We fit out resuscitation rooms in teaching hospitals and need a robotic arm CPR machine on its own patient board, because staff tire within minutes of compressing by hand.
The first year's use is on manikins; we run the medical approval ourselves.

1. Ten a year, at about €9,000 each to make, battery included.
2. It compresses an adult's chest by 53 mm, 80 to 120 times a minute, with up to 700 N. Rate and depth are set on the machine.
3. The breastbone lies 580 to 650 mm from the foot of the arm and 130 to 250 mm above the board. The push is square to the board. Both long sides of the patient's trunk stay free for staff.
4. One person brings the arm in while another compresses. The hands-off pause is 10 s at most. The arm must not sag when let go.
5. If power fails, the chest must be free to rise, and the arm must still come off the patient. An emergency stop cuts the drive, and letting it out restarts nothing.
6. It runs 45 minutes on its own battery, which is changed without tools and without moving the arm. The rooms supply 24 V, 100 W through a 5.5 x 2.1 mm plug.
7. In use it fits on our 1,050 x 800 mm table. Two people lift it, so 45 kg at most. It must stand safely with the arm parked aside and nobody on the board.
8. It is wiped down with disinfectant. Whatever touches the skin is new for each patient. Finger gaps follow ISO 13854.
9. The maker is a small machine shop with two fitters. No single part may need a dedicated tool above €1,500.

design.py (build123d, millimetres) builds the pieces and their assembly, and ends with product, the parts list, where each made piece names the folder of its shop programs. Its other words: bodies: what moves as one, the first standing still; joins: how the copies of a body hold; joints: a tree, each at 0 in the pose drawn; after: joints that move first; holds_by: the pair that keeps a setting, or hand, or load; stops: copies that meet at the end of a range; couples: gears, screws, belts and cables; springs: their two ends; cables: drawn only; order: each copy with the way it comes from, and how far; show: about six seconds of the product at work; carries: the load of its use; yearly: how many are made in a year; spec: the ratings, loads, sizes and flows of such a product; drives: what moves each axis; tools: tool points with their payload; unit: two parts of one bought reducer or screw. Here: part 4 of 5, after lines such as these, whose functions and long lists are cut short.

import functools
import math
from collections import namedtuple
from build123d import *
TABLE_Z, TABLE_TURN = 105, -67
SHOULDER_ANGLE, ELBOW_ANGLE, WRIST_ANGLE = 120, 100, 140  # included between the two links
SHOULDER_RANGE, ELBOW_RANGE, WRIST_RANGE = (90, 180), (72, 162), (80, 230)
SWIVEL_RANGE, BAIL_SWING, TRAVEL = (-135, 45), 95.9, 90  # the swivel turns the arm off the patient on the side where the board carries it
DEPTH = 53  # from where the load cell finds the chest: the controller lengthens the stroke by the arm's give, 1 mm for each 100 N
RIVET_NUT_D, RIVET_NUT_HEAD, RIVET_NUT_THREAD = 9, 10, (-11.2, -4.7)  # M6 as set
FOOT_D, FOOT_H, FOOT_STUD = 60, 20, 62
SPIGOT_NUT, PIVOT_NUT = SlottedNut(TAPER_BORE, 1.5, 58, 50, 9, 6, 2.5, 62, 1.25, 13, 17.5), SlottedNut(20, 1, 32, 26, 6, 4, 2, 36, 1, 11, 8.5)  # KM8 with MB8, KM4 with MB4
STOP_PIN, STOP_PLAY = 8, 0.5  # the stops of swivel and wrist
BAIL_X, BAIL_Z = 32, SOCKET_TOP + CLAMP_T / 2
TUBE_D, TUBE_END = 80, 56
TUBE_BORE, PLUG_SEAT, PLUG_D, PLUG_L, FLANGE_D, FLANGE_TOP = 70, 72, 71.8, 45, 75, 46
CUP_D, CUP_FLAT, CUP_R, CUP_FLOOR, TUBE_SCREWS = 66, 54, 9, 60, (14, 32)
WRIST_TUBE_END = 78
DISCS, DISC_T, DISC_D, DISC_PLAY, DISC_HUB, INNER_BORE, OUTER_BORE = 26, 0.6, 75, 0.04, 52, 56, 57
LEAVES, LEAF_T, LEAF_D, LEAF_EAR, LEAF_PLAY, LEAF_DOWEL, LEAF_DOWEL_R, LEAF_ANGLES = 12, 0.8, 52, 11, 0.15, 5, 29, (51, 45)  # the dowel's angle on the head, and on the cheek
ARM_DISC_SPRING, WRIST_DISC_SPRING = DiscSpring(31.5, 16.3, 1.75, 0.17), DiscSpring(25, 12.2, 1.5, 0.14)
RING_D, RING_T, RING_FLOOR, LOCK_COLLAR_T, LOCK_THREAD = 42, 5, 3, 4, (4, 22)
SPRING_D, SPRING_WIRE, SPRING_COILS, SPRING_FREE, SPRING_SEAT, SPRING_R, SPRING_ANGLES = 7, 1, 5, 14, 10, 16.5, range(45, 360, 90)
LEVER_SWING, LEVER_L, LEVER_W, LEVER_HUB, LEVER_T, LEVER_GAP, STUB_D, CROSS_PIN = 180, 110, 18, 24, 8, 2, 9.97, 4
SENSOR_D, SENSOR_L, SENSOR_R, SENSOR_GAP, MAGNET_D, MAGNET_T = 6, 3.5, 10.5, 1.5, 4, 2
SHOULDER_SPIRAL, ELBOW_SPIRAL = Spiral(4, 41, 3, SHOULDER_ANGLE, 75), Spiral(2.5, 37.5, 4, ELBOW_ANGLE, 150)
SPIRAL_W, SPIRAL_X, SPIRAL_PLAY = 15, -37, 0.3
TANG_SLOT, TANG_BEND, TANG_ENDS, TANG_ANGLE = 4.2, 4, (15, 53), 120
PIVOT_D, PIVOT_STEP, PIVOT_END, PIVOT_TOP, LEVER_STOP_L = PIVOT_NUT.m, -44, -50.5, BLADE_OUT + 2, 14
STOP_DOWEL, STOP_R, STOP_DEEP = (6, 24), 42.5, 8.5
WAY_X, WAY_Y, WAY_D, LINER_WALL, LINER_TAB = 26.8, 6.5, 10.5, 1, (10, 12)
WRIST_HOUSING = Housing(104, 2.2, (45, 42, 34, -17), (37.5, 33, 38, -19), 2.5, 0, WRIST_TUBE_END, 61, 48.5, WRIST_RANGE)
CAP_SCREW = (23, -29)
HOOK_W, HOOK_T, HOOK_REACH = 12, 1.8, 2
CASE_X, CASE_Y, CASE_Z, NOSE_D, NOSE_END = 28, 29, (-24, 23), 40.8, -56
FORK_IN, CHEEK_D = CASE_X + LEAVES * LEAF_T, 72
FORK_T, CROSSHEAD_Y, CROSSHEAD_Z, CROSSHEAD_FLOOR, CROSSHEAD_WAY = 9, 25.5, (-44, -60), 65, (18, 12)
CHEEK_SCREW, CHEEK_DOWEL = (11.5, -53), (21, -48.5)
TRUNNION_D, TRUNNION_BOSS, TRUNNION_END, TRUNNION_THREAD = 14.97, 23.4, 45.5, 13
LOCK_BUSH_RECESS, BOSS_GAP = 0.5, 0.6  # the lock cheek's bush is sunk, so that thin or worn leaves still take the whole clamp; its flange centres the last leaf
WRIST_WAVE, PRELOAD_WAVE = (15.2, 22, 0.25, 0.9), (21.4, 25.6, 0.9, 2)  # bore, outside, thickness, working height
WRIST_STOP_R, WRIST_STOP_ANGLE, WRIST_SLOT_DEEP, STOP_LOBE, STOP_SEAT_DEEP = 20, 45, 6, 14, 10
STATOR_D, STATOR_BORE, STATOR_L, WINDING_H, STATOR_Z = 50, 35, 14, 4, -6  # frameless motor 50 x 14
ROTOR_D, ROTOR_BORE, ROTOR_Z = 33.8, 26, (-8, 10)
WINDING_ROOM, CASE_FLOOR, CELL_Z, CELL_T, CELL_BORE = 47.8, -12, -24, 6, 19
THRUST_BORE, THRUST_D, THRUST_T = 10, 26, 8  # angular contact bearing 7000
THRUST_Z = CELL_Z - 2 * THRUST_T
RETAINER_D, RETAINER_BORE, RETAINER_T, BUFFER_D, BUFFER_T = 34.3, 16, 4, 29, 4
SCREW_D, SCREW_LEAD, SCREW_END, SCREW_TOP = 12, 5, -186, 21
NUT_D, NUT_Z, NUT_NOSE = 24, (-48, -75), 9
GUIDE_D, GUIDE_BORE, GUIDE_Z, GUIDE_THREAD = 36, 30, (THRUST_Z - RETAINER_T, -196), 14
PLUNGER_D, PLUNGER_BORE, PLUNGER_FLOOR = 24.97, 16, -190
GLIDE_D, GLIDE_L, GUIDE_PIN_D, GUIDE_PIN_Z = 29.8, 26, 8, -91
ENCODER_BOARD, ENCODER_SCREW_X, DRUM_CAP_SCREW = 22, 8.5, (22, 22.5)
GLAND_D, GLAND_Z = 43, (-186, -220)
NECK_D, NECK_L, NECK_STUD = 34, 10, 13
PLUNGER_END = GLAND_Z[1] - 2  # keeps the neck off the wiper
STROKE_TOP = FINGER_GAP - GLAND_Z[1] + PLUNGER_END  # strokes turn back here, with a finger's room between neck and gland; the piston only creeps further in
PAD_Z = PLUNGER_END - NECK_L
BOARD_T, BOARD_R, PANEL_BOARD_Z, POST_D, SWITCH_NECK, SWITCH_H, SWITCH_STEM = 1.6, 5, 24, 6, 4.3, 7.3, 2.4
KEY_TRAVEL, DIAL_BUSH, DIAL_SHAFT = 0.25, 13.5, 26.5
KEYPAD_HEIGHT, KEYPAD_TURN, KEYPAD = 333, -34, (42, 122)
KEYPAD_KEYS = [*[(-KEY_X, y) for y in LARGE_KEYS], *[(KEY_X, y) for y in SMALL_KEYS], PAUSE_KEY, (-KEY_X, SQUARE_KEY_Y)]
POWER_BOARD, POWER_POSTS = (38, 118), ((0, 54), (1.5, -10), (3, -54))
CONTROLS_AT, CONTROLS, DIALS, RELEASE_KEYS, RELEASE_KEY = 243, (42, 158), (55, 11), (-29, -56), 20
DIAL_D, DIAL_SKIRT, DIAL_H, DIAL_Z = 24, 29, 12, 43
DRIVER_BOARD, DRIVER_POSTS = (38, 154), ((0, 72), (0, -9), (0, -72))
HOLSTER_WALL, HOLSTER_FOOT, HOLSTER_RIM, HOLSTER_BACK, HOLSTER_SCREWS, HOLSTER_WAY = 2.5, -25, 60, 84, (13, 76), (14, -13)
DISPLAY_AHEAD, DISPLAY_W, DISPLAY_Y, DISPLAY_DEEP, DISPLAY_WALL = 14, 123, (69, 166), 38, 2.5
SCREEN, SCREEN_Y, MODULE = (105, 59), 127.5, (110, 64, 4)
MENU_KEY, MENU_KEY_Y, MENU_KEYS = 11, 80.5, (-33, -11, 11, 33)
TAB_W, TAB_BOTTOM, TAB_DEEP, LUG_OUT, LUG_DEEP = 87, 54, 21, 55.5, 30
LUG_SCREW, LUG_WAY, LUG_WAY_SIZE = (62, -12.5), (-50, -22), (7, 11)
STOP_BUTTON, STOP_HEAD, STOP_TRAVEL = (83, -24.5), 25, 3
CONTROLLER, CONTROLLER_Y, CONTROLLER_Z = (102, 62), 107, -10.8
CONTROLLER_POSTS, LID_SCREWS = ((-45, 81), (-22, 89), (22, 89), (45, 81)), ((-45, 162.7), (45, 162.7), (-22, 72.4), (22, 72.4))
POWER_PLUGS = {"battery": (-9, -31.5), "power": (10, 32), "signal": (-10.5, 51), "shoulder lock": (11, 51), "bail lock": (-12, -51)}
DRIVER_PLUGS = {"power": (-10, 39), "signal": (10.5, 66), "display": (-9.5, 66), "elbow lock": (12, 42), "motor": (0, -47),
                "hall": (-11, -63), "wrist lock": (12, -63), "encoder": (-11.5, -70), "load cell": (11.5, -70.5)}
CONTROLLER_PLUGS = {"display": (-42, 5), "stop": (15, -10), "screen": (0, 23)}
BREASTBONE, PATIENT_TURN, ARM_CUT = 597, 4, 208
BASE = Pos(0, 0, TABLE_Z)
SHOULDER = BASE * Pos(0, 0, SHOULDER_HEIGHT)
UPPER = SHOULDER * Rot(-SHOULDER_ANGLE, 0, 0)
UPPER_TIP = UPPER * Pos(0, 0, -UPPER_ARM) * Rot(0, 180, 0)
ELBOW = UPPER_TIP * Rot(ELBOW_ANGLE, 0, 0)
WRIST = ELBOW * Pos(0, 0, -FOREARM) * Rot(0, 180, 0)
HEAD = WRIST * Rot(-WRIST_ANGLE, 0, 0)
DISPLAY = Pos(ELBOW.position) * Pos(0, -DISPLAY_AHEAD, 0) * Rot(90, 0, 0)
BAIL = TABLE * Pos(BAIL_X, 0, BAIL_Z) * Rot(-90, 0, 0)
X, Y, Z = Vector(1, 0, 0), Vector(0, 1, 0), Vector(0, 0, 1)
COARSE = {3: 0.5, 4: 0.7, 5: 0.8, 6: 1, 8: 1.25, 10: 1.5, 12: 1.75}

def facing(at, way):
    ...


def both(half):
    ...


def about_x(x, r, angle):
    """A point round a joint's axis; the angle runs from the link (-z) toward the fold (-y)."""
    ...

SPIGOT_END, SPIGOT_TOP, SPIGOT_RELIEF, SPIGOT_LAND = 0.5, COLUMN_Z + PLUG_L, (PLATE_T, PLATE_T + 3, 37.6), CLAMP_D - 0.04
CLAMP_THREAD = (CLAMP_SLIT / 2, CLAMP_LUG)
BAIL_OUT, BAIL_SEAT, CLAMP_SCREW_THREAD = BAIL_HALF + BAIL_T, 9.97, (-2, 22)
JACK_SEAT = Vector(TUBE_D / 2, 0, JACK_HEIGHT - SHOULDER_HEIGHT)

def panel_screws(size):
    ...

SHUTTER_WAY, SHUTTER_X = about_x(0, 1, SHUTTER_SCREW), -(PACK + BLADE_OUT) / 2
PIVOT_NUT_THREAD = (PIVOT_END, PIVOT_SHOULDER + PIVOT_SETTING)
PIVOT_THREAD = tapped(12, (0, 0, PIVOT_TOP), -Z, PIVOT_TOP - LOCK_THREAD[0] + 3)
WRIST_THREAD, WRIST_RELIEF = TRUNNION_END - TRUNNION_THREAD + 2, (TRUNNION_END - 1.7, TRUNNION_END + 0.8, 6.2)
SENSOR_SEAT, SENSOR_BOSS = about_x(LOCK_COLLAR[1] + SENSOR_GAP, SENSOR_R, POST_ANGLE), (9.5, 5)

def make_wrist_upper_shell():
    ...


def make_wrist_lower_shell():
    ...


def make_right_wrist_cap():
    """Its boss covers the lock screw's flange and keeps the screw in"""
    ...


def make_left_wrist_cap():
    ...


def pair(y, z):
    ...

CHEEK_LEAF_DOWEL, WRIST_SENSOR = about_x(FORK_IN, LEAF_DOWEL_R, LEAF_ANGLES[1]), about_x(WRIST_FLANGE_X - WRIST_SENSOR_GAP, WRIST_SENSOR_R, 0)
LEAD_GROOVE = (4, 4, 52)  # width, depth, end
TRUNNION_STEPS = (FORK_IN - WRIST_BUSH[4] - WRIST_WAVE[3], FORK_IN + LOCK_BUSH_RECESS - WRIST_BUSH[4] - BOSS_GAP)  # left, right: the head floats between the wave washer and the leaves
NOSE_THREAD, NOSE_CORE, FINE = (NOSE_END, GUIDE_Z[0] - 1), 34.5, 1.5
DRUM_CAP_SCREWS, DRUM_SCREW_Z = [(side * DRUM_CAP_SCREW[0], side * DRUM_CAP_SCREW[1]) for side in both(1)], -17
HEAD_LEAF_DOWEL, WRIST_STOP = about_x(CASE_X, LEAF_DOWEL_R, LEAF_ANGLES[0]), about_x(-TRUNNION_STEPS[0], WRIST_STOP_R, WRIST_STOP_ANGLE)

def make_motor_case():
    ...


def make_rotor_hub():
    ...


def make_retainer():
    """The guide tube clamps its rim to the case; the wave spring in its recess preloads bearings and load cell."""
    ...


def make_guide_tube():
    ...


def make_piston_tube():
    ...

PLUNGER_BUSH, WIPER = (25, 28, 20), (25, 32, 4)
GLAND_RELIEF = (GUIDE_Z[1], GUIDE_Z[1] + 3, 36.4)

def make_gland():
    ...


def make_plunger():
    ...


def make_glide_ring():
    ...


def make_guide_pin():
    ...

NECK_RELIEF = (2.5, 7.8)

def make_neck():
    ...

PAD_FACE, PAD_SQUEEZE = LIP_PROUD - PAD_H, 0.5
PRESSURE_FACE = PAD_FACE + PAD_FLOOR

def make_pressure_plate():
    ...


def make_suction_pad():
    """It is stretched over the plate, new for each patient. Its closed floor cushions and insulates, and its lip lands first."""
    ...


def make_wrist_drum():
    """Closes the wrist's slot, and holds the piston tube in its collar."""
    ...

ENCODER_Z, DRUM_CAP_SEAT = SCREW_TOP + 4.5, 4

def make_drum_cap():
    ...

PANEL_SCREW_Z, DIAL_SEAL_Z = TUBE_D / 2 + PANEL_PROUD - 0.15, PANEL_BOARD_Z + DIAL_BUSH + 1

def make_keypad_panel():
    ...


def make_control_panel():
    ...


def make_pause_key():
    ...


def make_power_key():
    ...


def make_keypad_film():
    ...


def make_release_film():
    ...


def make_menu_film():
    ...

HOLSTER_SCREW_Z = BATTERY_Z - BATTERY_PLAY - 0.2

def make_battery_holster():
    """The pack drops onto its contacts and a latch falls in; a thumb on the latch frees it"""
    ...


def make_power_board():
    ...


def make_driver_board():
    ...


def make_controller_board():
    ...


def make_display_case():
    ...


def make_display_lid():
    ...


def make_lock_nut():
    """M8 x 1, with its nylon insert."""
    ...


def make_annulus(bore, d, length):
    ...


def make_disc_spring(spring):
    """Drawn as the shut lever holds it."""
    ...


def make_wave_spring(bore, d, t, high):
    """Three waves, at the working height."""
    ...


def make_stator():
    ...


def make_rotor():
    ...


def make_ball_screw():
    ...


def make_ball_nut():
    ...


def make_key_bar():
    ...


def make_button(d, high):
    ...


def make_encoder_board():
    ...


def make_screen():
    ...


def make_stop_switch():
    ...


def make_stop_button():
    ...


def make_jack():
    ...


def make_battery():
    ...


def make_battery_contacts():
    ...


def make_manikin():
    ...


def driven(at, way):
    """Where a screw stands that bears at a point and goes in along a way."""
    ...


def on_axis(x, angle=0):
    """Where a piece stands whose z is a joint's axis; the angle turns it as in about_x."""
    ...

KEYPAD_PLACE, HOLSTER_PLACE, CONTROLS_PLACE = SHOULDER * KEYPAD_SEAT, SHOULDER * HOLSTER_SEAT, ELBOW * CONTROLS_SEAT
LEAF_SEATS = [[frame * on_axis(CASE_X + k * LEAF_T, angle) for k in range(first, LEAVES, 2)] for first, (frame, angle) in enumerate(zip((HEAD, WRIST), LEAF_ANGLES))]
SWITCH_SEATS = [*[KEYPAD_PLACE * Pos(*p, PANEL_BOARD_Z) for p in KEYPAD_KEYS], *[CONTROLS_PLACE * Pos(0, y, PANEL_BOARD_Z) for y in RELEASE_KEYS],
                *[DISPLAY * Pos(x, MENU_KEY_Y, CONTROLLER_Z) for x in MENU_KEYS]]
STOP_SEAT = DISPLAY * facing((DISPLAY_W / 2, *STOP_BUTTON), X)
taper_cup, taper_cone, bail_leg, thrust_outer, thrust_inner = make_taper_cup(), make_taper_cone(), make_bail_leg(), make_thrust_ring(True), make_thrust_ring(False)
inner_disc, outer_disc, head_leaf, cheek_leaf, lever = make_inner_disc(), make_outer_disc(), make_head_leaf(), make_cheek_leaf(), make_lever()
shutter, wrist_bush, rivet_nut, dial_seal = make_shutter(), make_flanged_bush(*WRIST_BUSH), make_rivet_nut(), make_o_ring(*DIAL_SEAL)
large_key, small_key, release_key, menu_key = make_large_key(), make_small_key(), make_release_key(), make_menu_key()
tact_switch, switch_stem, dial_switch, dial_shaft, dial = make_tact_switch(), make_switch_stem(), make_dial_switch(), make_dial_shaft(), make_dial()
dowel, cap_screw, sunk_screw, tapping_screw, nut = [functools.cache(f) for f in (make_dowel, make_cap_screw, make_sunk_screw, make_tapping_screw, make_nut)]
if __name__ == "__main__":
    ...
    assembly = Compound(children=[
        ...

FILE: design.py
        *[WRIST * driven(Vector(0, *p) + way * (FORK_IN + FORK_T), -way) * sunk_screw(5, 16) for way in (X, -X) for p in pair(*CHEEK_SCREW)],  # Cheek screw
        *[WRIST * facing(way * (FORK_IN + recess), -way) * wrist_bush for way, recess in ((X, LOCK_BUSH_RECESS), (-X, 0))],  # Wrist bush
        *[place * head_leaf for place in LEAF_SEATS[0]],  # Head leaf
        *[place * cheek_leaf for place in LEAF_SEATS[1]],  # Cheek leaf
        *[place * facing(p - X * FORK_T, X) * dowel(LEAF_DOWEL, 2 * FORK_T) for place, p in ((HEAD, HEAD_LEAF_DOWEL), (WRIST, CHEEK_LEAF_DOWEL))],  # Leaf dowel
        WRIST * on_axis(FORK_IN + FORK_T) * make_disc_spring(WRIST_DISC_SPRING),  # Wrist disc spring-1

        HEAD * facing(X * -TRUNNION_STEPS[0], -X) * make_wave_spring(*WRIST_WAVE),  # Wrist wave washer-1
        HEAD * facing(WRIST_STOP + X * STOP_SEAT_DEEP, -X) * dowel(STOP_PIN, 16),  # Wrist stop pin-1
        WRIST * make_wrist_upper_shell(),  # Wrist upper shell-1
        WRIST * make_wrist_lower_shell(),  # Wrist lower shell-1
        WRIST * make_right_wrist_cap(),  # Right wrist cap-1
        WRIST * make_left_wrist_cap(),  # Left wrist cap-1
        *[WRIST * driven(Vector(0, *CAP_SCREW) + way * WRIST_HOUSING.width / 2, -way) * sunk_screw(3, 12) for way in (X, -X)],  # Wrist cap screw
        HEAD * make_motor_case(),  # Motor case-1
        HEAD * Pos(0, 0, STATOR_Z) * make_stator(),  # Stator-1
        HEAD * make_rotor(),  # Rotor-1
        HEAD * make_rotor_hub(),  # Rotor hub-1
        HEAD * make_key_bar(),  # Rotor key-1
        HEAD * Pos(0, 0, ROTOR_Z[1]) * make_lock_nut(),  # Rotor nut-1
        HEAD * make_ball_screw(),  # Ball screw-1
        HEAD * make_ball_nut(),  # Ball nut-1
        HEAD * Pos(0, 0, CELL_Z) * make_annulus(CELL_BORE, THRUST_D, CELL_T),  # Load cell-1
        *[HEAD * Pos(0, 0, THRUST_Z + k * THRUST_T) * thrust_outer for k in range(2)],  # Screw bearing outer ring
        *[HEAD * Pos(0, 0, THRUST_Z + k * THRUST_T) * thrust_inner for k in range(2)],  # Screw bearing inner ring
        HEAD * Pos(0, 0, THRUST_Z - PRELOAD_WAVE[3]) * make_wave_spring(*PRELOAD_WAVE),  # Preload spring-1
        HEAD * make_retainer(),  # Retainer-1
        HEAD * Pos(0, 0, NUT_Z[0]) * make_annulus(RETAINER_BORE, BUFFER_D, BUFFER_T),  # Buffer-1
        HEAD * Pos(0, 0, SCREW_TOP) * make_button(6, 2.5),  # Encoder magnet-1
        HEAD * Pos(0, 0, ENCODER_Z) * make_encoder_board(),  # Encoder-1
        HEAD * make_guide_tube(),  # Guide tube-1
        HEAD * make_piston_tube(),  # Piston tube-1
        HEAD * make_gland(),  # Gland-1
        HEAD * Pos(0, 0, GLAND_Z[1] + WIPER[2]) * make_annulus(*PLUNGER_BUSH),  # Plunger bush-1
        HEAD * Pos(0, 0, GLAND_Z[1]) * make_annulus(*WIPER),  # Wiper-1
        HEAD * make_plunger(),  # Plunger-1
        HEAD * make_glide_ring(),  # Glide ring-1
        HEAD * facing((0, PLUNGER_BORE / 2 + 0.2, GUIDE_PIN_Z), Y) * make_guide_pin(),  # Guide pin-1
        HEAD * Pos(0, 0, PLUNGER_END - NECK_L / 2) * make_neck(),  # Neck-1
        HEAD * Pos(0, 0, PAD_Z) * make_pressure_plate(),  # Pressure plate-1
        HEAD * Pos(0, 0, PAD_Z) * make_suction_pad(),  # Suction pad-1
        HEAD * make_wrist_drum(),  # Wrist drum-1
        HEAD * make_drum_cap(),  # Drum cap-1
        HEAD * driven((0, CASE_Y + 3, DRUM_SCREW_Z), -Y) * cap_screw(3, 8),  # Drum screw-1
        *[HEAD * Pos(*p, CASE_Z[1] + DRUM_CAP_SEAT) * cap_screw(3, 10) for p in DRUM_CAP_SCREWS],  # Drum cap screw
        KEYPAD_PLACE * make_keypad_panel(),  # Keypad panel-1
        KEYPAD_PLACE * Pos(0, 0, PANEL_BOARD_Z - BOARD_T) * make_power_board(),  # Power board-1
        CONTROLS_PLACE * make_control_panel(),  # Control panel-1
        CONTROLS_PLACE * Pos(0, 0, PANEL_BOARD_Z - BOARD_T) * make_driver_board(),  # Driver board-1
        DISPLAY * Pos(0, CONTROLLER_Y, CONTROLLER_Z - BOARD_T) * make_controller_board(),  # Controller board-1
        *[place * driven((*p, z - BOARD_T), Z) * tapping_screw(2.2, 6.5) for place, z, seats in ((KEYPAD_PLACE, PANEL_BOARD_Z, POWER_POSTS), (CONTROLS_PLACE, PANEL_BOARD_Z, DRIVER_POSTS), (DISPLAY, CONTROLLER_Z, CONTROLLER_POSTS)) for p in seats],  # Board screw
        *[HEAD * driven((x, 0, ENCODER_Z), Z) * tapping_screw(2.2, 6.5) for x in both(ENCODER_SCREW_X)],  # Board screw
        *[place * tact_switch for place in SWITCH_SEATS],  # Key switch
        *[place * switch_stem for place in SWITCH_SEATS],  # Switch stem
        SWITCH_SEATS[0] * large_key,  # Start key-1
        *[place * large_key for place in SWITCH_SEATS[1:3]],  # Mode key
        SWITCH_SEATS[3] * small_key,  # Mute key-1
        *[place * small_key for place in SWITCH_SEATS[4:7]],  # Preset key
        SWITCH_SEATS[7] * make_pause_key(),  # Pause key-1
        SWITCH_SEATS[8] * make_power_key(),  # Power key-1
        *[place * release_key for place in SWITCH_SEATS[9:11]],  # Release key
        *[place * menu_key for place in SWITCH_SEATS[11:]],  # Menu key
        *[CONTROLS_PLACE * Pos(0, y, PANEL_BOARD_Z) * dial_switch for y in DIALS],  # Dial switch
        *[CONTROLS_PLACE * Pos(0, y, PANEL_BOARD_Z) * dial_shaft for y in DIALS],  # Dial shaft
        *[CONTROLS_PLACE * Pos(0, y, DIAL_Z) * dial for y in DIALS],  # Dial
        *[CONTROLS_PLACE * Pos(0, y, DIAL_SEAL_Z) * dial_seal for y in DIALS],  # Dial seal
        KEYPAD_PLACE * make_keypad_film(),  # Keypad film-1
        CONTROLS_PLACE * Pos(0, sum(RELEASE_KEYS) / 2, 0) * make_release_film(),  # Release film-1
        DISPLAY * Pos(0, MENU_KEY_Y, 0) * make_menu_film(),  # Menu film-1
        *[place * Pos(0, y, PANEL_SCREW_Z) * sunk_screw(3, 6) for place, size in ((KEYPAD_PLACE, KEYPAD), (CONTROLS_PLACE, CONTROLS)) for y in panel_screws(size)],  # Panel screw
        HOLSTER_PLACE * make_battery_holster(),  # Battery holster-1
        HOLSTER_PLACE * make_battery_contacts(),  # Battery contacts-1
        HOLSTER_PLACE * make_battery(),  # Battery-1
        *[HOLSTER_PLACE * Pos(0, y, HOLSTER_SCREW_Z) * sunk_screw(4, 10) for y in HOLSTER_SCREWS],  # Holster screw
        SHOULDER * facing(JACK_SEAT, X) * make_jack(),  # Supply socket-1
        DISPLAY * make_display_case(),  # Display case-1
        DISPLAY * make_display_lid(),  # Display lid-1
        DISPLAY * Pos(0, SCREEN_Y, -DISPLAY_WALL) * make_screen(),  # Screen-1
        *[DISPLAY * driven((*p, -DISPLAY_DEEP), Z) * tapping_screw(2.2, 9.5) for p in LID_SCREWS],  # Lid screw
        *[DISPLAY * driven(Vector(0, *LUG_SCREW) + way * (LUG_OUT - 5), -way) * tapping_screw(2.9, 16) for way in (X, -X)],  # Display screw
        STOP_SEAT * make_stop_switch(),  # Stop switch-1
        STOP_SEAT * make_stop_button(),  # Stop button-1
        DISPLAY * Location(Plane((DISPLAY_W / 2 - DISPLAY_WALL, *STOP_BUTTON), x_dir=Y, z_dir=-X)) * nut(16, 19, 3),  # Stop nut-1
        Pos(HEAD.position.X, HEAD.position.Y, TABLE_Z) * Rot(0, 0, TABLE_TURN + PATIENT_TURN) * Pos(-BREASTBONE, 0, 0) * make_manikin(),  # Manikin-1
    ])


# ---------------------------------------------------------------- product
def spot(frame, point=(0, 0, 0)):
    return [round(v, 2) for v in (frame * Pos(*point)).position]


def aim(frame, way):
    return [round(v, 5) for v in (frame * Pos(*Vector(way).normalized())).position - frame.position]


def copies(name, first, last=0):
    return [f"{name}-{k}" for k in range(first, max(first, last) + 1)]


def share(name, joint, each):
    """The copies that belong to the shoulder (1) or the elbow (2)."""
    return copies(name, (joint - 1) * each + 1, joint * each)


def thread(male, d, pitch, start, end):
    return {"male": male, "d": d, "pitch": pitch, "from": list(start), "to": list(end)}


def axial(male, d, pitch, z0, z1):
    return thread(male, d, pitch, (0, 0, z0), (0, 0, z1))


def made(name, material, finish, *threads, folder=None):
    return {name: {"folder": folder or name.lower().replace(" ", "_"), "material": material, "finish": finish, **({"threads": list(threads)} if threads else {})}}


def unit(name, bought, material, finish, grams, *threads):
    return {name: {"bought": bought, "material": material, "finish": finish, "grams": grams, **({"threads": list(threads)} if threads else {})}}


def put(names, frame=BASE, way=Z, travel=40):
    return {"put": [names] if isinstance(names, str) else names, "from": aim(frame, way), "travel": travel}


def led(name, frame, *moves):
    return {"put": [name], "path": [[round(v * Vector(move).length, 2) for v in aim(frame, move)] for move in moves]}


def group(name, *steps):
    return {"group": name, "steps": list(steps)}


def cable(d, finish, *stations):
    return {"d": d, "finish": finish, "through": [[body, spot(frame, point), aim(frame, way)] for body, frame, point, way in stations]}


def joined(names, to, how):
    return [[name, to, how] for name in ([names] if isinstance(names, str) else names)]


AL, HARD_AL, PROFILE, STEEL, ALLOY, STAINLESS = "aluminium 6061-T6", "aluminium 7075-T6", "aluminium 6063-T6", "mild steel S235", "alloy steel 42CrMo4", "stainless steel 304"
WHITE, RED, GREY = "#f3efe4 paint", "#c8401c plastic", "#b3ab98 paint"
COVERS = ("Apron", "Spring guard", "Shoulder collar", "Elbow collar", "Shutter", "Shoulder front shell", "Shoulder back shell", "Elbow lower shell", "Elbow upper shell", "Shoulder cap", "Elbow cap", "Shoulder lever cap", "Elbow lever cap",
          "Wrist upper shell", "Wrist lower shell", "Right wrist cap", "Left wrist cap", "Wrist drum", "Drum cap", "Keypad panel", "Control panel", "Battery holster", "Display case", "Display lid")
STANDARD = {"Frame screw": "ISO4762 M8x20", "Foot nut": "ISO4032 M10", "Slot screw": "ISO4762 M6x18", "Bearer screw": "ISO4762 M6x20",
            "Plate bolt": "ISO4762 M10x90", "Plate nut": "ISO4032 M10", "Socket screw": "ISO10642 M6x25", "Swivel stop pin": "ISO2338 8x12", "Collar dowel": "ISO2338 6x16",
            "Bail pin": "ISO2338 4x32", "Bail screw": "ISO7380 M6x20", "Tube screw": "ISO10642 M4x10", "Lever pin": "ISO2338 4x24", "Lock magnet": "MAGNET 4x2",
            "Shutter screw": "ISO10642 M4x12", "Shell screw": "TAPPING 2.9x13", "Post screw": "ISO4762 M3x10", "Cheek dowel": "ISO2338 5x14", "Cheek screw": "ISO10642 M5x16",
            "Wrist stop pin": "ISO2338 8x16", "Wrist cap screw": "ISO10642 M3x12", "Rotor nut": "ISO10511 M8x1", "Encoder magnet": "MAGNET 6x2.5", "Drum screw": "ISO4762 M3x8",
            "Drum cap screw": "ISO4762 M3x10", "Board screw": "TAPPING 2.2x6.5", "Holster screw": "ISO10642 M4x10", "Supply socket": "JACK 5.5x2.1", "Lid screw": "TAPPING 2.2x9.5",
            "Display screw": "TAPPING 2.9x16", "Dial seal": "ORING 6x1.5", "Plate seal": "ORING 110x3"}
MOTOR, BALL_SCREW = "frameless motor 50 x 14 with Hall sensors, 24 V winding, 0.42 N m at 8.8 A, 1.2 N m peak", "ball screw 12 x 5 with machined end and threaded nut"
TAPER, THRUST, STOP_SWITCH = "taper roller bearing 32008", "angular contact ball bearing 7000", "latching emergency stop switch 16 mm, 1 NC, 24 V 3 A"
KEY_SWITCH, DIAL_SWITCH = "tactile switch 6 x 6 x 7.3 with square stem, 5 N, 32 V 50 mA", "rotary encoder EC11 with detents, 5 V, 6 mm D shaft"
LOCK_THRUST, DISC_STEEL = "thrust ball bearing 51102, drawn with the balls on the shaft washer", "stainless spring steel 301"
KEYS = ["Start key-1", *copies("Mode key", 1, 2), "Mute key-1", *copies("Preset key", 1, 3), "Pause key-1", "Power key-1", *copies("Release key", 1, 2), *copies("Menu key", 1, 4)]
STUD = NECK_L / 2 + NECK_STUD

PIECES = {
    **made("Table top", "plywood", "#1c1c1e paint"),
    **{k: v for name in ("Long rail", "Head rail", "End rail", "Side rail") for k, v in made(name, PROFILE, "aluminium").items()},
    **made("Corner block", AL, "aluminium"), **made("Rail bracket", "PA12", "black plastic"), **made("Bearer", STEEL, "zinc steel"),
    **{k: v for name in ("Backing plate", "Tail plate", "Plate sleeve") for k, v in made(name, STEEL, "zinc steel").items()}, **made("Foot plate", STEEL, "#1c1c1e paint"), **made("Socket", AL, WHITE),
    **made("Spigot", "steel C45", "steel", axial(True, SPIGOT_NUT.m, SPIGOT_NUT.pitch, SPIGOT_END, SPIGOT_RELIEF[0])),
    **made("Clamp collar", HARD_AL, "#3a3630 paint", thread(False, 12, COARSE[12], (BAIL_X, CLAMP_THREAD[0], BAIL_Z), (BAIL_X, CLAMP_THREAD[1], BAIL_Z))),
    **made("Clamp screw", ALLOY, "blackened steel", axial(True, 12, COARSE[12], *CLAMP_SCREW_THREAD)), **made("Bail leg", AL, GREY), **made("Bail bar", AL, GREY), **made("Magnet boss", AL, GREY),
    **made("Column tube", AL, WHITE), **made("Upper arm tube", AL, WHITE), **made("Forearm tube", AL, WHITE),
    **made("Yoke", HARD_AL, "aluminium"), **made("Tongue", HARD_AL, "aluminium"),
    **made("Pivot pin", ALLOY, "steel", axial(False, 12, COARSE[12], PIVOT_TOP - PIVOT_THREAD.depth, PIVOT_TOP), axial(True, PIVOT_NUT.m, PIVOT_NUT.pitch, *PIVOT_NUT_THREAD)),
    **made("Cable liner", "PA12", "white plastic"),
    **made("Inner disc", DISC_STEEL, "stainless steel"), **made("Outer disc", "phosphor bronze", "bronze"), **made("Cheek leaf", DISC_STEEL, "stainless steel"), **made("Head leaf", "phosphor bronze", "bronze"),
    **made("Lock ring", ALLOY, "steel"), **made("Lock spring", "spring steel", "steel"), **made("Shoulder spring", "spring steel", "blackened steel"), **made("Elbow spring", "spring steel", "blackened steel"),
    **{k: v for name in ("Shoulder lock screw", "Elbow lock screw") for k, v in made(name, ALLOY, "blackened steel", axial(True, 12, COARSE[12], *LOCK_THREAD)).items()},
    **made("Wrist lock screw", ALLOY, "blackened steel", axial(True, 8, COARSE[8], WRIST_THREAD, WRIST_RELIEF[0])), **made("Lever", AL, GREY),
    **made("Crosshead", HARD_AL, "aluminium"), **made("Lock cheek", HARD_AL, "aluminium"), **made("Stop cheek", HARD_AL, "aluminium"),
    **made("Motor case", HARD_AL, "aluminium", axial(False, GUIDE_D, FINE, *NOSE_THREAD), thread(False, 8, COARSE[8], X * (TRUNNION_END - TRUNNION_THREAD), X * TRUNNION_END)),
    **made("Rotor hub", "steel C45", "steel"), **made("Retainer", "steel C45", "steel"),
    **made("Guide tube", AL, "aluminium", axial(True, GUIDE_D, FINE, NOSE_END - 2, GUIDE_Z[0] - 3), axial(True, GUIDE_D, FINE, GUIDE_Z[1], GUIDE_Z[1] + GUIDE_THREAD)),
    **made("Piston tube", AL, WHITE), **made("Gland", STAINLESS, "stainless steel", axial(False, GUIDE_D, FINE, GLAND_RELIEF[1], GLAND_Z[0])),
    **made("Plunger", STAINLESS, "stainless steel", axial(False, 20, 1, NUT_Z[1] - NUT_NOSE - 1, NUT_Z[1]), axial(False, 10, COARSE[10], PLUNGER_END, PLUNGER_END + NECK_STUD + 2.5)),
    **made("Glide ring", "acetal (POM)", "white plastic"), **made("Guide pin", "phosphor bronze", "bronze"),
    **made("Neck", STAINLESS, "stainless steel", *[axial(True, 10, COARSE[10], side * (NECK_L / 2 + NECK_RELIEF[0]), side * STUD) for side in both(1)]),
    **made("Pressure plate", "acetal (POM)", "black plastic", axial(False, 10, COARSE[10], PRESSURE_FACE, 0)), **made("Suction pad", "silicone", "#c9431a rubber"),
    **{k: v for name in COVERS for k, v in made(name, "PA12", WHITE).items()},
    **made("Start key", "resin", "#1f9a4d plastic", folder="large_key"), **made("Mode key", "resin", "#1e3b3d plastic", folder="large_key"),
    **made("Mute key", "resin", "black plastic", folder="small_key"), **made("Preset key", "resin", "#b08a55 plastic", folder="small_key"),
    **made("Pause key", "resin", RED), **made("Power key", "resin", "#c9c9c4 plastic"), **made("Release key", "resin", RED), **made("Menu key", "resin", RED),
    **{k: {**v, "flexible": True} for name in ("Keypad film", "Release film", "Menu film") for k, v in made(name, "PET", "clear").items()},
    **made("Power board", "FR4", "green plastic"), **made("Driver board", "FR4", "green plastic"), **made("Controller board", "FR4", "green plastic"),
    **{name: {"bought": size} for name, size in STANDARD.items()},
    "Panel screw": {"bought": "ISO10642 M3x6", "finish": WHITE},
    **unit("Levelling foot", "levelling foot 60 with M10 stud", "PA6", "black plastic", 75, axial(True, 10, COARSE[10], FOOT_H + 10, FOOT_STUD)),
    **unit("Slot nut", "slot nut M6 for slot 8", "steel", "zinc steel", 11, axial(False, 6, 1, -6.4, 1.2)),
    **unit("Rivet nut", "blind rivet nut M6, reduced countersunk head, sheet 0.5-3, steel", "steel", "zinc steel", 3.4, axial(False, 6, 1, *RIVET_NUT_THREAD)),
    **unit("Clamp shim", "shim ring 12 x 18 x 1, steel, DIN 988", "steel", "steel", 1.1),
    **{k: v for name, d, length, grams in (("Stop dowel", *STOP_DOWEL, 5.3), ("Leaf dowel", LEAF_DOWEL, 2 * FORK_T, 2.8), ("Lever stop pin", CROSS_PIN, LEVER_STOP_L, 1.4))
       for k, v in unit(name, f"hardened dowel pin {d} m6 x {length}, steel, ISO 8734", "hardened steel, 60 HRC", "steel", grams).items()},
    **unit("Taper cup", TAPER, "steel", "steel", 89), **unit("Taper cone", TAPER, "steel", "steel", 181),
    **{k: v for name, code, size, grams in (("Spigot nut", "KM8", SPIGOT_NUT, 85), ("Pivot nut", "KM4", PIVOT_NUT, 19))
       for k, v in unit(name, f"slotted nut {code}, M{size.m} x {size.pitch}", "steel", "steel", grams, axial(False, size.m, size.pitch, size.t, size.t + size.high)).items()},
    **unit("Spigot tab washer", "tab washer MB8", "steel", "steel", 12), **unit("Pivot tab washer", "tab washer MB4", "steel", "steel", 4),
    **unit("Swivel seal", "rotary shaft seal 48 x 68 x 8, type AS, nbr", "rubber NBR", "black rubber", 30),
    **unit("Wrist lock magnet", "ring magnet 38 x 28 x 1.5, magnetised along, neodymium", "neodymium magnet", "nickel", 5.8),
    **unit("Pivot key", "parallel key 4 x 4 x 16 with round ends", "steel C45", "steel", 1.9), **unit("Pack shim", "shim ring 60 x 75 x 1, steel, DIN 988", "steel", "steel", 12.5),
    **unit("Disc spring", "disc spring 31.5 x 16.3 x 1.75, series A, drawn under its 3870 N", "spring steel 51CrV4", "blackened steel", 7.8),
    **unit("Wrist disc spring", "disc spring 25 x 12.2 x 1.5, series A, drawn under its 2930 N", "spring steel 51CrV4", "blackened steel", 4.4),
    **unit("Lock bearing housing washer", LOCK_THRUST, "bearing steel 100Cr6", "steel", 8.9), **unit("Lock bearing shaft washer", LOCK_THRUST, "bearing steel 100Cr6", "steel", 15.1),
    **unit("Wrist wave washer", "wave spring washer 15 x 22 x 0.25, for 15 mm shaft, 35 N", "spring steel", "steel", 0.4),
    **unit("Preload spring", "nested wave washer for bearing 6000, 25.6 x 21.4, three turns, 120 N at 2 mm, 66 N/mm", "spring steel", "steel", 1.1),
    **unit("Buffer", "rubber washer 16 x 29 x 4, NBR, 70 Shore A", "rubber NBR", "black rubber", 2.3),
    **unit("Pivot bush", "flanged composite bush 20 x 23 x 11.5", "bronze", "bronze", 12), **unit("Wrist bush", "flanged composite bush 15 x 17 x 9", "bronze", "bronze", 5),
    **unit("Plunger bush", "wrapped composite bush 25 x 28 x 20", "bronze", "bronze", 19), **unit("Wiper", "rod wiper 25 x 32 x 4, NBR in a steel case", "rubber NBR", "black rubber", 3),
    **unit("Lock switch", "linear Hall sensor 6 x 3.5, 5 V, 0 to 400 mT", "PA6", "black plastic", 1),
    **unit("Stator", MOTOR, "steel", "copper", 112), **unit("Rotor", MOTOR, "steel", "steel", 49), **unit("Rotor key", "parallel key 3 x 3 x 12", "steel", "steel", 1),
    **unit("Ball screw", BALL_SCREW, "steel", "steel", 158, axial(True, 8, 1, ROTOR_Z[1] - 1, SCREW_TOP)), **unit("Ball nut", BALL_SCREW, "steel", "steel", 75, axial(True, 20, 1, NUT_Z[1] - NUT_NOSE, NUT_Z[1])),
    **unit("Screw bearing outer ring", THRUST, "steel", "steel", 10), **unit("Screw bearing inner ring", THRUST, "steel", "steel", 9),
    **unit("Load cell", "ring load cell 26 x 19 x 6, 2 kN, 5 V bridge", "stainless steel", "stainless steel", 11), **unit("Encoder", "magnetic encoder module 22 x 22, 14 bit, 5 V", "FR4", "green plastic", 2),
    **unit("Key switch", KEY_SWITCH, "PA6", "black plastic", 0.2), **unit("Switch stem", KEY_SWITCH, "PA6", "yellow plastic", 0.1),
    **unit("Dial switch", DIAL_SWITCH, "zinc", "zinc steel", 4), **unit("Dial shaft", DIAL_SWITCH, "aluminium", "aluminium", 2),
    **unit("Dial", "fluted control knob 24 with skirt, for a 6 mm D shaft", "ABS", "#f3efe4 plastic", 5),
    **unit("Battery", "slide-in lithium polymer pack 25.9 V 3.3 Ah in a hard case, with protection, thermistor and charger", "ABS", "#3a3630 plastic", 600),
    **unit("Battery contacts", "blind-mate battery connector, three blades, 60 V 20 A", "PA6", "black plastic", 6),
    **unit("Screen", "TFT screen module 4.7 inch with cover glass, 5 V 1 W", "glass", "#14141c plastic", 70),
    **unit("Stop switch", STOP_SWITCH, "PA6", "black plastic", 13, axial(True, 16, 1, -10, 0)), **unit("Stop button", STOP_SWITCH, "PA6", RED, 5),
    **unit("Stop nut", "panel nut M16 x 1", "brass", "brass", 3, axial(False, 16, 1, 0, 3)),
    "Manikin": {"bought": "adult torso manikin", "material": "foam", "finish": "#e9994a plastic", "grams": 2800, "prop": True},
}


def yoke_parts(k):
    return [f"Yoke-{k}", f"Cable liner-{k}", f"Pivot pin-{k}", f"Pivot key-{k}", f"Pivot tab washer-{k}", f"Pivot nut-{k}", f"Lock ring-{k}", f"Lock bearing housing washer-{k}",
            f"Lock switch-{k}", f"Post screw-{k}", f"Apron-{k}", f"Spring guard-{k}", *share("Inner disc", k, DISCS // 2), *share("Disc spring", k, 2), *share("Lock spring", k, len(SPRING_ANGLES)), *share("Shell screw", k, 4)]


def lever_parts(k, screw):
    return [screw, f"Lever-{k}", f"Lever pin-{k}", f"Lever stop pin-{k}", f"Lock magnet-{k}", f"Lock bearing shaft washer-{k}"]


def joint_joins(k, screw):
    return [*joined([*share("Pivot bush", k, 2), f"Stop dowel-{k}"], f"Tongue-{k}", "press"), [f"Tongue-{k}", "Upper arm tube-1", "glue"],
            *joined([f"Cable liner-{k}", f"Apron-{k}", f"Spring guard-{k}"], f"Yoke-{k}", "glue"), [f"Cable liner-{k + 2}", f"Tongue-{k}", "glue"],
            *joined([f"Lever pin-{k}", f"Lever stop pin-{k}"], screw, "press"), [f"Lock magnet-{k}", screw, "glue"]]


def interleaved(first, second):
    return [name for names in zip(first, second) for name in names]


def joint_order(k, yoke, tongue, spring, screw, collar):
    """A shoulder or elbow, built on the bench. With its guard cut free, it comes apart again along the axis, the plugs left in their tubes."""
    discs = interleaved(share("Outer disc", k, DISCS // 2), share("Inner disc", k, DISCS // 2))
    return [group(f"tongue {k}", put(f"Tongue-{k}"), put(f"Pivot bush-{2 * k - 1}", tongue, X), put(f"Pivot bush-{2 * k}", tongue, -X), put(f"Stop dowel-{k}", tongue, X), put(f"Cable liner-{k + 2}", tongue, -Z, 60)),
            group(f"lock screw {k}", put(screw), put(f"Lock magnet-{k}", yoke, X),
                  put([f"Lock bearing housing washer-{k}", f"Lock bearing shaft washer-{k}"], yoke, -X, 120), *[put(name, yoke, -X, 120) for name in share("Disc spring", k, 2)[::-1]]),
            group(f"joint {k}", put(f"Yoke-{k}"), put(f"Cable liner-{k}", yoke, -Z, 60), *[put(name, yoke, -X, 50) for name in discs[::-1]], put(f"Pack shim-{k}", yoke, -X, 50), put(f"@tongue {k}", yoke, -X, 100),
                  put(spring, yoke, -X), put(f"Pivot pin-{k}", yoke, -X, 80), put(f"Pivot key-{k}", yoke, X), put(f"Pivot tab washer-{k}", yoke, -X), put(f"Pivot nut-{k}", yoke, -X),
                  put(share("Lock spring", k, len(SPRING_ANGLES)), yoke, X), put(f"Lock ring-{k}", yoke, X), put(f"@lock screw {k}", yoke, X, 120), put(f"Lever stop pin-{k}", yoke, Z),
                  put(f"Apron-{k}", yoke, X, 60), put(f"Spring guard-{k}", yoke, -X, 70), put(collar, tongue, -Z, 130), put(f"Shutter-{k}", tongue, SHUTTER_WAY), put(f"Shutter screw-{k}", tongue, SHUTTER_WAY))]


def hooked_in(right, left, frame):
    return [led(name, frame, (0, -2 * HOOK_REACH, 0), (out, 0, 0)) for name, out in ((right, 40), (left, -40))]


def lock_joint(name, on, frame, thread, screw, nut):
    return {"name": f"{name} lock", "type": "screw", "on": on, "moves": f"{name} lever", "at": spot(frame), "axis": aim(frame, -X), "pitch": COARSE[thread], "range": [-LEVER_SWING, 0], "holds_by": [screw, nut]}


def balance_spring(name, spiral, frame, yoke_link):
    x = SPIRAL_X + SPIRAL_W / 2
    return {"copy": name, "from": [yoke_link, spot(frame, about_x(x, TANG_ENDS[1], 0))], "to": ["upper arm", spot(frame, about_x(x, TANG_ENDS[0], TANG_ANGLE + spiral.joint))]}


def switches(first, last, frame):
    return [*[put([f"Key switch-{k}", f"Switch stem-{k}"], frame) for k in range(first, last + 1)], put(KEYS[first - 1:last], frame)]


def under(frame, z, place):
    """The mouth of a plug under a board whose top is at z."""
    return frame, (*place, z - BOARD_T), -Z


def from_power(name):
    return "column", *under(KEYPAD_PLACE, PANEL_BOARD_Z, POWER_PLUGS[name])


def from_driver(name):
    return "forearm", *under(CONTROLS_PLACE, PANEL_BOARD_Z, DRIVER_PLUGS[name])


def from_controller(name):
    return "forearm", *under(DISPLAY * Pos(0, CONTROLLER_Y, 0), CONTROLLER_Z, CONTROLLER_PLUGS[name])


def backward(*stations):
    return [(body, frame, point, -Vector(way)) for body, frame, point, way in stations[::-1]]


def up_the_way(body, frame, x, y, start=TUBE_END + PLUG_L + 15):
    """Out of a tube, through a plug's cable way, into the joint."""
    return [(body, frame, (0.8 * x, y, -start), Z), (body, frame, (x, y, -CUP_FLOOR - 4), Z), (body, frame, (x, y, 3 - FLANGE_TOP), Z)]


def round_joint(body, frame, x, r, angle, sense):
    return body, frame, about_x(x, r, angle), about_x(0, sense, angle + 90)


def slack_loop(link, yoke, tongue, x):
    """From a yoke's way round the back of the lock to the tongue's way; the loop opens and closes like a clock spring."""
    return [round_joint(link, yoke, x, 30, -55, -1), round_joint(link, yoke, x, 34, -110, -1), round_joint("upper arm", tongue, x, 31, 55, -1)]


def trunk(name, d, finish, y, x):
    """From the power board past the shoulder and elbow pivots to the driver board."""
    return cable(d, finish, from_power(name), *up_the_way("column", SHOULDER, WAY_X, y), *slack_loop("column", SHOULDER, UPPER, x), *backward(*up_the_way("upper arm", UPPER, WAY_X, -y)),
                 *up_the_way("upper arm", UPPER_TIP, WAY_X, -y), *backward(from_driver(name), *up_the_way("forearm", ELBOW, WAY_X, y), *slack_loop("forearm", ELBOW, UPPER_TIP, x)))


def switch_lead(plug, body, yoke):
    return cable(1.6, "grey rubber", plug, *up_the_way(body, yoke, WAY_X + 2.5, -2), (body, yoke, (37, -2, -26), (0.4, 0, 1)), (body, yoke, (46, -3, -11), (0.7, 0.3, 0.6)),
                 (body, yoke, SENSOR_SEAT + X * (SENSOR_BOSS[1] + 1), (-1, 0.5, 0)), (body, yoke, SENSOR_SEAT + X * SENSOR_L, -X))


def to_wrist(name, x, y):
    return [from_driver(name), ("forearm", WRIST, (0.8 * x, y, -WRIST_TUBE_END - PLUG_L), Z), ("forearm", WRIST, (x, y, -CROSSHEAD_FLOOR), Z), ("forearm", WRIST, (x, y, CROSSHEAD_Z[1] + 6), Z)]


def round_wrist(x, r, angle, sense):
    return round_joint("forearm", WRIST, x, r, angle, sense)


BAY_X, GROOVE_X = -(CASE_X + FORK_IN) / 2, FORK_IN + LEAD_GROOVE[1] / 2
STROKES = [{"move": {"piston": STROKE_TOP + depth}, "seconds": 0.3} for _ in range(4) for depth in (DEPTH, 0)]
UNDER_THE_ARM = ((0, -70, 0), (0, 0, -130), (160, 0, 0))
DIAL_NAMES = ("rate dial", "depth dial")
RELEASE = ("release key-1", "release key-2")
LOCKS = dict.fromkeys(("shoulder lock", "elbow lock", "wrist lock"), -LEVER_SWING)
LIFTED = {**LOCKS, "shoulder": 24}
PLACED = {"shoulder": 2, "elbow": -0.85, "wrist": -1.15}  # the head stands so high that the pad's face meets the chest at the top of the stroke
LOCK_SCREWS = ("Shoulder lock screw-1", "Elbow lock screw-1", "Wrist lock screw-1")
CHEST_FORCE, PEAK_FORCE = 700, 810  # the peak is that at 15 A in the winding, where the driver's comparator trips

product = {
    "name": "Folding-arm chest compression robot",
    "yearly": 10,
    "pieces": PIECES,
    "bodies": {
        "frame": ["Table top-1"],
        "bail": ["Clamp screw-1", "Bail bar-1", "Magnet boss-1", *copies("Bail leg", 1, 2), *copies("Bail pin", 1, 2), *copies("Bail screw", 1, 2), "Lock magnet-3"],
        "column": ["Spigot-1", "Spigot tab washer-1", "Spigot nut-1", "Swivel stop pin-1", *copies("Taper cone", 1, 2), "Column tube-1", *copies("Tube screw", 1, 4), *yoke_parts(1),
                   "Shoulder spring-1", "Shoulder front shell-1", "Shoulder back shell-1", "Shoulder cap-1", "Shoulder lever cap-1",
                   "Keypad panel-1", "Keypad film-1", "Power board-1", *copies("Board screw", 1, 3), *copies("Key switch", 1, 9),
                   "Battery holster-1", "Battery contacts-1", "Battery-1", *copies("Holster screw", 1, 2), *copies("Panel screw", 1, 2), "Supply socket-1"],
        "shoulder lever": lever_parts(1, LOCK_SCREWS[0]),
        "upper arm": ["Upper arm tube-1", *copies("Tube screw", 5, 8), *copies("Tongue", 1, 2), *copies("Cable liner", 3, 4), *copies("Pivot bush", 1, 4), *copies("Outer disc", 1, DISCS),
                      *copies("Pack shim", 1, 2), *copies("Stop dowel", 1, 2), "Shoulder collar-1", "Elbow collar-1", *copies("Shutter", 1, 2), *copies("Shutter screw", 1, 2)],
        "forearm": ["Forearm tube-1", *copies("Tube screw", 9, 12), *yoke_parts(2), "Elbow spring-1", "Elbow lower shell-1", "Elbow upper shell-1", "Elbow cap-1", "Elbow lever cap-1",
                    "Control panel-1", "Release film-1", *copies("Panel screw", 3, 4), "Driver board-1", "Controller board-1", *copies("Board screw", 4, 10), *copies("Key switch", 10, 15),
                    *copies("Dial switch", 1, 2), *copies("Dial seal", 1, 2), "Display case-1", "Menu film-1", "Display lid-1", "Screen-1", *copies("Lid screw", 1, 4), *copies("Display screw", 1, 2), "Stop switch-1", "Stop nut-1",
                    "Crosshead-1", "Lock cheek-1", "Stop cheek-1", *copies("Cheek dowel", 1, 4), *copies("Cheek screw", 1, 4), *copies("Wrist bush", 1, 2), *copies("Cheek leaf", 1, LEAVES // 2), "Leaf dowel-2",
                    "Lock switch-3", "Wrist upper shell-1", "Wrist lower shell-1", "Right wrist cap-1", "Left wrist cap-1", *copies("Wrist cap screw", 1, 2)],
        "elbow lever": lever_parts(2, LOCK_SCREWS[1]),
        "head": ["Motor case-1", *copies("Head leaf", 1, LEAVES // 2), "Leaf dowel-1", "Wrist wave washer-1", "Wrist stop pin-1", "Stator-1", "Load cell-1", *copies("Screw bearing outer ring", 1, 2),
                 "Preload spring-1", "Retainer-1", "Buffer-1", "Guide tube-1", "Piston tube-1", "Gland-1", "Plunger bush-1", "Wiper-1",
                 "Wrist drum-1", "Drum cap-1", "Drum screw-1", *copies("Drum cap screw", 1, 2), "Encoder-1", *copies("Board screw", 11, 12)],
        "wrist lever": [LOCK_SCREWS[2], "Wrist lock magnet-1", "Wrist disc spring-1", "Lever-3", "Lever pin-3"],
        "rotor": ["Ball screw-1", "Rotor-1", "Rotor hub-1", "Rotor key-1", "Rotor nut-1", "Encoder magnet-1", *copies("Screw bearing inner ring", 1, 2)],

        "piston": ["Plunger-1", "Ball nut-1", "Glide ring-1", "Guide pin-1", "Neck-1", "Pressure plate-1", "Suction pad-1"],
        **{key.lower(): [key, f"Switch stem-{k}"] for k, key in enumerate(KEYS, 1)},
        **{name: [f"Dial-{k}", f"Dial shaft-{k}"] for k, name in enumerate(DIAL_NAMES, 1)},
        "stop button": ["Stop button-1"],
    },
    "joins": [
        ["Manikin-1", "Table top-1", "rests"], *joined(copies("Rail bracket", 1, 2), "Side rail-1", "glue"),
        *joined(["Backing plate-1", "Tail plate-1"], "Bearer-1", "weld"),  # MAG fillets of 3 along both sides of the box, in a jig
        *joined(copies("Rivet nut", 1, 4), "Bearer-1", "crimp"),  # set with rivet nut pliers
        *joined([*copies("Taper cup", 1, 2), *copies("Collar dowel", 1, 2), "Swivel seal-1"], "Socket-1", "press"), *joined(["Taper cone-2", "Swivel stop pin-1"], "Spigot-1", "press"),
        ["Lock switch-4", "Clamp collar-1", "glue"], ["Magnet boss-1", "Bail leg-2", "glue"], ["Lock magnet-3", "Magnet boss-1", "glue"], ["Lock switch-1", "Shoulder back shell-1", "glue"], ["Lock switch-2", "Elbow upper shell-1", "glue"],
        *joined(copies("Bail pin", 1, 2), "Clamp screw-1", "press"), *joined(["Spigot-1", "Yoke-1"], "Column tube-1", "glue"),
        *joint_joins(1, LOCK_SCREWS[0]), *joint_joins(2, LOCK_SCREWS[1]), ["Lever pin-3", LOCK_SCREWS[2], "press"], *joined(["Yoke-2", "Crosshead-1"], "Forearm tube-1", "glue"),
        ["Wrist lock magnet-1", LOCK_SCREWS[2], "glue"], ["Shoulder collar-1", "Tongue-1", "glue"], ["Elbow collar-1", "Tongue-2", "glue"],
        *joined(copies("Cheek dowel", 1, 4), "Crosshead-1", "press"), *joined(["Wrist bush-1", "Leaf dowel-2"], "Lock cheek-1", "press"), ["Wrist bush-2", "Stop cheek-1", "press"],
        ["Lock switch-3", "Lock cheek-1", "glue"], *joined(["Leaf dowel-1", "Wrist stop pin-1"], "Motor case-1", "press"), ["Buffer-1", "Retainer-1", "glue"],
        ["Stator-1", "Motor case-1", "glue"], ["Rotor-1", "Rotor hub-1", "glue"], ["Encoder magnet-1", "Ball screw-1", "glue"],
        *joined(["Plunger bush-1", "Wiper-1"], "Gland-1", "press"), ["Guide pin-1", "Plunger-1", "press"], ["Screen-1", "Display case-1", "glue"],
        ["Battery contacts-1", "Battery holster-1", "glue"], ["Battery-1", "Battery holster-1", "snap"],
        ["Keypad film-1", "Keypad panel-1", "glue"], ["Release film-1", "Control panel-1", "glue"], ["Menu film-1", "Display case-1", "glue"],
        *joined(copies("Key switch", 1, 9), "Power board-1", "solder"), *joined([*copies("Key switch", 10, 11), *copies("Dial switch", 1, 2)], "Driver board-1", "solder"),
        *joined(copies("Key switch", 12, 15), "Controller board-1", "solder"), *[[f"Dial-{k}", f"Dial shaft-{k}", "press"] for k in (1, 2)],
        *[[key, f"Switch stem-{k}", "press"] for k, key in enumerate(KEYS, 1)],
    ],
    "joints": [
        {"name": "bail", "type": "screw", "on": "frame", "moves": "bail", "at": spot(BAIL), "axis": aim(BAIL, Z), "pitch": COARSE[12], "range": [-BAIL_SWING, 0], "holds_by": ["Clamp screw-1", "Clamp collar-1"]},
        {"name": "swivel", "type": "hinge", "on": "frame", "moves": "column", "at": spot(BASE), "axis": [0, 0, 1], "range": list(SWIVEL_RANGE),
         "holds_by": ["Clamp collar-1", "Spigot-1"], "after": {"bail": -BAIL_SWING, **LIFTED}},
        # As a lever opens, the disc springs unbend and the lock ring lifts 0.35 mm; they are drawn shut
        lock_joint("shoulder", "column", SHOULDER, 12, LOCK_SCREWS[0], "Pivot pin-1"),
        {"name": "shoulder", "type": "hinge", "on": "column", "moves": "upper arm", "at": spot(SHOULDER), "axis": aim(SHOULDER, -X), "range": [a - SHOULDER_ANGLE for a in SHOULDER_RANGE],
         "holds_by": ["Inner disc-1", "Outer disc-1"], "after": {**LOCKS, "elbow": 60}},
        {"name": "elbow", "type": "hinge", "on": "upper arm", "moves": "forearm", "at": spot(ELBOW), "axis": aim(ELBOW, X), "range": [a - ELBOW_ANGLE for a in ELBOW_RANGE],
         "holds_by": [f"Inner disc-{DISCS // 2 + 1}", f"Outer disc-{DISCS // 2 + 1}"], "after": LIFTED},
        lock_joint("elbow", "forearm", ELBOW, 12, LOCK_SCREWS[1], "Pivot pin-2"),
        {"name": "wrist", "type": "hinge", "on": "forearm", "moves": "head", "at": spot(WRIST), "axis": aim(WRIST, -X), "range": [a - WRIST_ANGLE for a in WRIST_RANGE],
         "holds_by": ["Cheek leaf-1", "Head leaf-1"], "after": LIFTED},
        lock_joint("wrist", "head", HEAD, 8, LOCK_SCREWS[2], "Motor case-1"),
        {"name": "piston", "type": "slide", "on": "head", "moves": "piston", "at": spot(HEAD, (0, 0, GLAND_Z[1])), "axis": aim(HEAD, -Z), "range": [0, TRAVEL], "after": LIFTED},
        {"name": "rotor", "type": "hinge", "on": "head", "moves": "rotor", "at": spot(HEAD), "axis": aim(HEAD, Z)},
        # A key is pressed through its film; the switch's own dome spring brings it back and holds the stem against the switch's cover
        *[{"name": key.lower(), "type": "slide", "on": "column" if k < len(KEYPAD_KEYS) else "forearm", "moves": key.lower(), "at": spot(seat), "axis": aim(seat, -Z), "range": [0, KEY_TRAVEL],
           "holds_by": [f"Switch stem-{k + 1}", f"Key switch-{k + 1}"]} for k, (key, seat) in enumerate(zip(KEYS, SWITCH_SEATS))],
        *[{"name": name, "type": "hinge", "on": "forearm", "moves": name, "at": spot(CONTROLS_PLACE, (0, y, DIAL_Z)), "axis": aim(CONTROLS_PLACE, Z), "holds_by": [f"Dial shaft-{k}", f"Dial switch-{k}"]}
          for k, (name, y) in enumerate(zip(DIAL_NAMES, DIALS), 1)],
        {"name": "stop button", "type": "slide", "on": "forearm", "moves": "stop button", "at": spot(STOP_SEAT), "axis": aim(STOP_SEAT, -Z), "range": [0, STOP_TRAVEL], "holds_by": ["Stop button-1", "Stop switch-1"]},
    ],
    "stops": [
        {"joint": "bail", "at": -BAIL_SWING, "between": ["Bail leg-2", "Table top-1"]},
        *[{"joint": "swivel", "at": a, "between": ["Swivel stop pin-1", "Clamp collar-1"]} for a in SWIVEL_RANGE],
        *[{"joint": "shoulder", "at": a - SHOULDER_ANGLE, "between": ["Stop dowel-1", "Yoke-1"]} for a in SHOULDER_RANGE],
        *[{"joint": "elbow", "at": a - ELBOW_ANGLE, "between": ["Stop dowel-2", "Yoke-2"]} for a in ELBOW_RANGE],
        *[{"joint": name, "at": a, "between": [f"Lever stop pin-{k}", f"Pivot pin-{k}"]} for k, name in enumerate(("shoulder lock", "elbow lock"), 1) for a in (-LEVER_SWING, 0)],
        *[{"joint": "wrist", "at": a - WRIST_ANGLE, "between": ["Wrist stop pin-1", "Stop cheek-1"]} for a in WRIST_RANGE],
        {"joint": "piston", "at": 0, "between": ["Ball nut-1", "Buffer-1"]}, {"joint": "piston", "at": TRAVEL, "between": ["Glide ring-1", "Gland-1"]},
    ],
    "couples": [{"follows": "rotor", "drive": "piston", "ratio": 360 / SCREW_LEAD, "between": ["Ball screw-1", "Ball nut-1"], "unit": True}],
    "springs": [balance_spring("Shoulder spring-1", SHOULDER_SPIRAL, SHOULDER, "column"), balance_spring("Elbow spring-1", ELBOW_SPIRAL, ELBOW, "forearm")],
    "drives": [
        {"joint": "piston", "by": ["Stator-1", "Rotor-1"], "rated": 475, "peak": PEAK_FORCE, "speed": 316, "brake": False},
    ],
    "tools": [{"on": "Suction pad-1", "at": spot(HEAD, (0, 0, PAD_Z + PAD_FACE)), "payload_kg": 0}],  # it carries no mass: its load is the chest's push
    "carries": [{"on": ["Pressure plate-1"], "newtons": CHEST_FORCE, "way": [0, 0, 1]}],
